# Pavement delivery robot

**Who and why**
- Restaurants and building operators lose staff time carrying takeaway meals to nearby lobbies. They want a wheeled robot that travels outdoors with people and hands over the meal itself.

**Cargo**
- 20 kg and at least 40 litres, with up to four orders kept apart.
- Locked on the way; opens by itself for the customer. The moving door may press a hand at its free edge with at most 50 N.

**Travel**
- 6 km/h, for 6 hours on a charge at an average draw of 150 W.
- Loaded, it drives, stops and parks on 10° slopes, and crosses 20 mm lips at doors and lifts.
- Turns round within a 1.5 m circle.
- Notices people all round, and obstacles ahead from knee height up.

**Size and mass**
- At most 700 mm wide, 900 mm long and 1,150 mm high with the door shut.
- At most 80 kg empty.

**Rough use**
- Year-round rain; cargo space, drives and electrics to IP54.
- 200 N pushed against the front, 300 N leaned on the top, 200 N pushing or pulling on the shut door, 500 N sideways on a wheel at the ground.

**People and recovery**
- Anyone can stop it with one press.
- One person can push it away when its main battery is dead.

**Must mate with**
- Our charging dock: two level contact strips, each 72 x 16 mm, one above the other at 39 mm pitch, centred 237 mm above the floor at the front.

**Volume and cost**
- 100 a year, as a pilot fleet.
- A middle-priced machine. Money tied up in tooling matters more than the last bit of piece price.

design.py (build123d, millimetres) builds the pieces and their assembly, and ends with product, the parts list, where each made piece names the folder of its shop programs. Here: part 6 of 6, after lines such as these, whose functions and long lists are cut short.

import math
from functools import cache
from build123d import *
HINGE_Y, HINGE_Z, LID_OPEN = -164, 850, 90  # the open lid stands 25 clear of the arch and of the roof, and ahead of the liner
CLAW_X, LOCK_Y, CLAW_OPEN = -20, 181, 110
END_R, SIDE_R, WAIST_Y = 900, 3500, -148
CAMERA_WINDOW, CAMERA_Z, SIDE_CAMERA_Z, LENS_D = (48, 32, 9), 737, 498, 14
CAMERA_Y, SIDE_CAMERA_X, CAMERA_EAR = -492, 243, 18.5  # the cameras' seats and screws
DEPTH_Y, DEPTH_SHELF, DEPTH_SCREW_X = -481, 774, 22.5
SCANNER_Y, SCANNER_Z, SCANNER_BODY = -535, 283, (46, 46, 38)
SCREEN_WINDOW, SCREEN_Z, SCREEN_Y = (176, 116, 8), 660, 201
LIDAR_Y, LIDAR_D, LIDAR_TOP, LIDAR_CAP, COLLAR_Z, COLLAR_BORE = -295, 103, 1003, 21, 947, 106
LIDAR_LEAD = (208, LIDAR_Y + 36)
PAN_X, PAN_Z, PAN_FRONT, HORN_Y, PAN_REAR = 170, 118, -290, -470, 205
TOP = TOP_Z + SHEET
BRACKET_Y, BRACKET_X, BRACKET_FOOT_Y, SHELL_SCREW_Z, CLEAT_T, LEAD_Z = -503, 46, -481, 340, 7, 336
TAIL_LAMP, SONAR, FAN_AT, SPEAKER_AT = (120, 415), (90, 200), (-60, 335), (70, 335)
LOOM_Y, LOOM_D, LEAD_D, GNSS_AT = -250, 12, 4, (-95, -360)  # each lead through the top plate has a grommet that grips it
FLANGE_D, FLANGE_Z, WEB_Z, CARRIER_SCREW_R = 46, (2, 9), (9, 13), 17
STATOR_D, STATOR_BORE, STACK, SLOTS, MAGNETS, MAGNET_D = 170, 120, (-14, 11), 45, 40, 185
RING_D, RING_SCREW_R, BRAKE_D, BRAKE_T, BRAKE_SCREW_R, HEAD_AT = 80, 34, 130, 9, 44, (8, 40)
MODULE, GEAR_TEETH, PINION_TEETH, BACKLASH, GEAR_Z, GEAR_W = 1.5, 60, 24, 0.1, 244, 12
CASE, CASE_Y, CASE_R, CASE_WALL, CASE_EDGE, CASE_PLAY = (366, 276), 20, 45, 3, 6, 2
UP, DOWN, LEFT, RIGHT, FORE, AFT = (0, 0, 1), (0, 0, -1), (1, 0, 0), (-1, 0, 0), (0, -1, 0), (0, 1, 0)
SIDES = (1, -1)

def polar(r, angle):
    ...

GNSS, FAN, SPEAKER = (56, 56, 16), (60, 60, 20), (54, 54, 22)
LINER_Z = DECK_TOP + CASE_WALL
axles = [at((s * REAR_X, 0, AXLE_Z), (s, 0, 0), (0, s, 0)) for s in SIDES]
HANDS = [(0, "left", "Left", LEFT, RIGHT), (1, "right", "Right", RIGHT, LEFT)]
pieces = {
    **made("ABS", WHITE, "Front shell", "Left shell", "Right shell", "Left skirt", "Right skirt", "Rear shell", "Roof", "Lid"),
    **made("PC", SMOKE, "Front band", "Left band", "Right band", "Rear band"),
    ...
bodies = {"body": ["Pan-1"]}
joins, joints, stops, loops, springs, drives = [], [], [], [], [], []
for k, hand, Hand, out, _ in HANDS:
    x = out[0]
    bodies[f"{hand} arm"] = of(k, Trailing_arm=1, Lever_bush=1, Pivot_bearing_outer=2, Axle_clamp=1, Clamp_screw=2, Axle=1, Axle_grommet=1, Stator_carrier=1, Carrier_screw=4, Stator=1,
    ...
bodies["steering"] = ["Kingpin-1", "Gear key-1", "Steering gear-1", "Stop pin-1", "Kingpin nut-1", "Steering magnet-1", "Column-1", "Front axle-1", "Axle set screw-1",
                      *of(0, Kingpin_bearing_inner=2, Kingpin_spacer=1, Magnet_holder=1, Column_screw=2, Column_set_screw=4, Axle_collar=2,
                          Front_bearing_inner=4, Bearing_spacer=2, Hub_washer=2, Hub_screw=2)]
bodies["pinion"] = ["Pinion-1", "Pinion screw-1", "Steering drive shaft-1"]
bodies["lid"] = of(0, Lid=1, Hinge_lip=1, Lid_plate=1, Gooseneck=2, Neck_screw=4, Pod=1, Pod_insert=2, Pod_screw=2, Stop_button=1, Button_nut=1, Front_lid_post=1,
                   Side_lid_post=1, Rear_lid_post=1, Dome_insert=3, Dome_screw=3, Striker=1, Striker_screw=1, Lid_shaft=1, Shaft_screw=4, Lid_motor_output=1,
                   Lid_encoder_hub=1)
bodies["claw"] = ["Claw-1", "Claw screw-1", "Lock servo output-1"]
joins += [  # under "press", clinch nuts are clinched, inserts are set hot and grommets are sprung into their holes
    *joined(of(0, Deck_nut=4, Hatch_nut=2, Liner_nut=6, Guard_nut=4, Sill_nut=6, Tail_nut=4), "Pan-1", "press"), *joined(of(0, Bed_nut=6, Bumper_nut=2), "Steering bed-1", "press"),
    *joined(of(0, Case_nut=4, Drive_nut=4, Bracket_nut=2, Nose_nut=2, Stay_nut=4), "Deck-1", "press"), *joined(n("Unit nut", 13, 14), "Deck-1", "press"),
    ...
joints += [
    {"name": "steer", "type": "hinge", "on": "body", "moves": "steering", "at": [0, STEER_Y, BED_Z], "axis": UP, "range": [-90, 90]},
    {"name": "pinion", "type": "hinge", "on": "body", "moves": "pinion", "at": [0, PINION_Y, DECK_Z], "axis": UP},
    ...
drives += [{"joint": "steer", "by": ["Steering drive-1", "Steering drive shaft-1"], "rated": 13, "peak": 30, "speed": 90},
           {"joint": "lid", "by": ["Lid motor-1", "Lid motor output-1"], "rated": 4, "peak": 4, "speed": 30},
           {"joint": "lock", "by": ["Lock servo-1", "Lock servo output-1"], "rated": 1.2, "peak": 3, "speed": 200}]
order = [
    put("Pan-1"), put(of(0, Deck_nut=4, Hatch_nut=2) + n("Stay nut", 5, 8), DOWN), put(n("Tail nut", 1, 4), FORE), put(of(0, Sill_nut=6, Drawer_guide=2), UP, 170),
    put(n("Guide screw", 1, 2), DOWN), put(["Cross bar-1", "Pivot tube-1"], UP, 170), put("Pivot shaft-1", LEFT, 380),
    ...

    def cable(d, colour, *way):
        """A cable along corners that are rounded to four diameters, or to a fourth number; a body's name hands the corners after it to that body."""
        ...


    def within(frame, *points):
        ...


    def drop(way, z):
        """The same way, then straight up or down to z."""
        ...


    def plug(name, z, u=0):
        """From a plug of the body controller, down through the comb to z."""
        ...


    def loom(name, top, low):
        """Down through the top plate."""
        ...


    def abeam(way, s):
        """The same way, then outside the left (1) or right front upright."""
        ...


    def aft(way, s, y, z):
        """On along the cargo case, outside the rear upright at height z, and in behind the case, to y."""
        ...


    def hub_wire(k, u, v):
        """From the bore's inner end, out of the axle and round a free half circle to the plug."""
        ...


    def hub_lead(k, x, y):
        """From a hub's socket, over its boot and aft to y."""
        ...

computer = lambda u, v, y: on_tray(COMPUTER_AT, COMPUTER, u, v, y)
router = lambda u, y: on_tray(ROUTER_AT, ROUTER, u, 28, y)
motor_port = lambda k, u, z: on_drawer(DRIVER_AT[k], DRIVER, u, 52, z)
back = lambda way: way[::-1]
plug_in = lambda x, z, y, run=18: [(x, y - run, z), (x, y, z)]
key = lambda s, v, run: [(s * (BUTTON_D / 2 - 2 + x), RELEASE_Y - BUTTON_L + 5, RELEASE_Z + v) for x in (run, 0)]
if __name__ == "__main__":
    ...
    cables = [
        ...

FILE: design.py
        cable(LEAD_D, "white", *aft(plug("lamps", 400), -1, 170, 468), *plug_in(-TAIL_LAMP[0] - 4, TAIL_LAMP[1], 193, 23)),
        cable(4, "white", *back(plug_in(-TAIL_LAMP[0] + 4, TAIL_LAMP[1], 193, 13)), *plug_in(*TAIL_LAMP, 193, 13)),
        cable(LEAD_D, "white", *aft(plug("fan", 393), -1, 165, 463), *plug_in(*FAN_AT, PAN_REAR - FAN[2] + 2, 22)),
        # Sensors, screen and sound
        cable(5, "black", (44, LIDAR_Y + 25, 932), (70, LIDAR_Y + 28, 932), (140, LIDAR_Y + 34, 924), (196, LIDAR_Y + 36, 880), (*LIDAR_LEAD, 820), (*LIDAR_LEAD, 750),
              (145, LIDAR_Y + 36, 750), (145, -368, 750), *back(computer(60, 50, -368))),
        cable(3, "black", (0, CAMERA_Y + 18, CAMERA_Z), (0, -430, CAMERA_Z), *back(computer(-45, 50, -390))),
        cable(3.5, "black", (30, DEPTH_Y + 24, DEPTH_SHELF + 12), (30, -420, DEPTH_SHELF + 12), *back(computer(-25, 50, -390))),
        cable(LEAD_D, "black", (0, SCANNER_Y + SCANNER_BODY[1] / 2, LEAD_Z), (0, -460, LEAD_Z), (45, -450, 490), *back(computer(-40, -50, -430))),
        *[cable(3, "black", *abeam(drop(computer(u, -50, -364), 548), s), (s * 195, -200, SIDE_CAMERA_Z), (s * 195, WAIST_Y, SIDE_CAMERA_Z),
                (s * (SIDE_CAMERA_X - 18), WAIST_Y, SIDE_CAMERA_Z)) for s, u in zip(SIDES, (-8, -25))],
        cable(4, "black", *aft(computer(40, -50, -378), 1, 166, 580), *plug_in(0, SCREEN_Z - 40, SCREEN_Y - 18, 17)),
        cable(3, "black", *aft(drop(computer(16, -50, -376), 564), 1, 168, 564), *plug_in(*SPEAKER_AT, PAN_REAR - SPEAKER[2], 15)),
        cable(3, "black", *drop(aft(drop(computer(4, -50, -376), 556), 1, 180, 556), 255), (SONAR[0] + 30, 160, SONAR[1] + 10), *plug_in(SONAR[0] + 4, SONAR[1], 187, 22)),
        cable(3, "black", *back(plug_in(SONAR[0] - 4, SONAR[1], 187, 36)), *plug_in(-SONAR[0], SONAR[1], 187, 36)),
        cable(4, "grey", *computer(-60, 50, -364), (-40, -364, 720), *back(router(14, -350))),
        cable(LEAD_D, "black", (GNSS_AT[0], GNSS_AT[1] + GNSS[1] / 2, TOP + 9), (GNSS_AT[0], -305, TOP + 9), *loom("antenna", 822, 772), *back(drop(router(-28, -338), 772)))]
    for k, hand, *_ in HANDS:  # five fine-stranded wires through each axle; their braided sleeve is left off
        arm, s, lead = f"{hand} arm", SIDES[k], polar(BRAKE_SCREW_R, 45)
        cables += [cable(2.4, colour, arm, *within(axles[k], (u, STATOR_D / 2 - 18.5, -17), (u, 53, -17), (u, 42, -3.5)), *hub_wire(k, u, -1.3))
                   for u, colour in ((-2.4, "yellow"), (0, "green"), (2.4, "blue"))]
        cables += [cable(2.4, "grey", arm, *within(axles[k], (-4.5, -42, -7), (-32, -36, -7), (-32, 22, -7), (-1.3, 22, -7)), *hub_wire(k, -1.3, 1.3)),
                   cable(2.4, "white", arm, *within(axles[k], (*lead, WEB_Z[1]), (*lead, -7), (1.3, 22, -7)), *hub_wire(k, 1.3, 1.3)),
                   cable(6, "orange", *hub_lead(k, 146, 55), *back(motor_port(k, 0, 254))),
                   cable(3, "grey", *hub_lead(k, 153, 80), *back(motor_port(k, s * 7, 254))),
                   cable(3, "white", *hub_lead(k, 158, 90), (s * 140, 175, 254), *key(s, -4, 131))]

    product = {
        "name": "Outdoor delivery robot", "yearly": 100,
        "pieces": pieces, "bodies": bodies, "joins": joins, "joints": joints, "stops": stops, "loops": loops, "springs": springs, "drives": drives,
        "couples": [{"follows": "pinion", "drive": "steer", "ratio": -GEAR_TEETH / PINION_TEETH, "between": ["Pinion-1", "Steering gear-1"]}],
        "bends": [["Cable boot-1", "Axle-1"], ["Cable boot-2", "Axle-2"], ["Hinge lip-1", "Roof-1"]],
        "rolls": {"along": FORE, "wheels": [["left wheel", "Rear tyre-1"], ["right wheel", "Rear tyre-2"], ["left front wheel", "Front tyre-1"], ["right front wheel", "Front tyre-2"]]},
        "tools": [{"on": "Cargo liner-1", "at": [0, CASE_Y, LINER_Z + 150], "payload_kg": 20}],
        "carries": [{"on": ["Cargo liner-1"], "newtons": 200}],
        "cables": cables, "order": order,
        "show": [{"move": {"roll": 700}, "seconds": 1.6}, {"move": {"steer": 60}, "seconds": 0.7}, {"move": {"steer": -60}, "seconds": 1.3}, {"move": {"steer": 0, "lock": CLAW_OPEN}, "seconds": 0.7},
                 {"move": {"lid": LID_OPEN}, "seconds": 1.5}, {"move": {"lid": 0}, "seconds": 1.2}, {"move": {"lock": 0}, "seconds": 0.6}],
        "spec": {"size": [600, 795, LIDAR_TOP], "grams": 60000,
                 "volts": 48, "watts": 150, "run_hours": 6,
                 "ip": 54,  # of the cargo box, the hub motors and the cased units; the shells shed rain, but their seams are open and drain
                 "loads": [{"joint": "left wheel", "newton_metres": 40}, {"joint": "steer", "newton_metres": 30},
                           {"on": "Front shell-1", "newtons": 200, "way": AFT}, {"on": "Arch cover-1", "newtons": 300, "way": DOWN},
                           {"on": "Lid-1", "newtons": 200, "way": DOWN}, {"on": "Striker-1", "newtons": 200, "way": UP}]}}
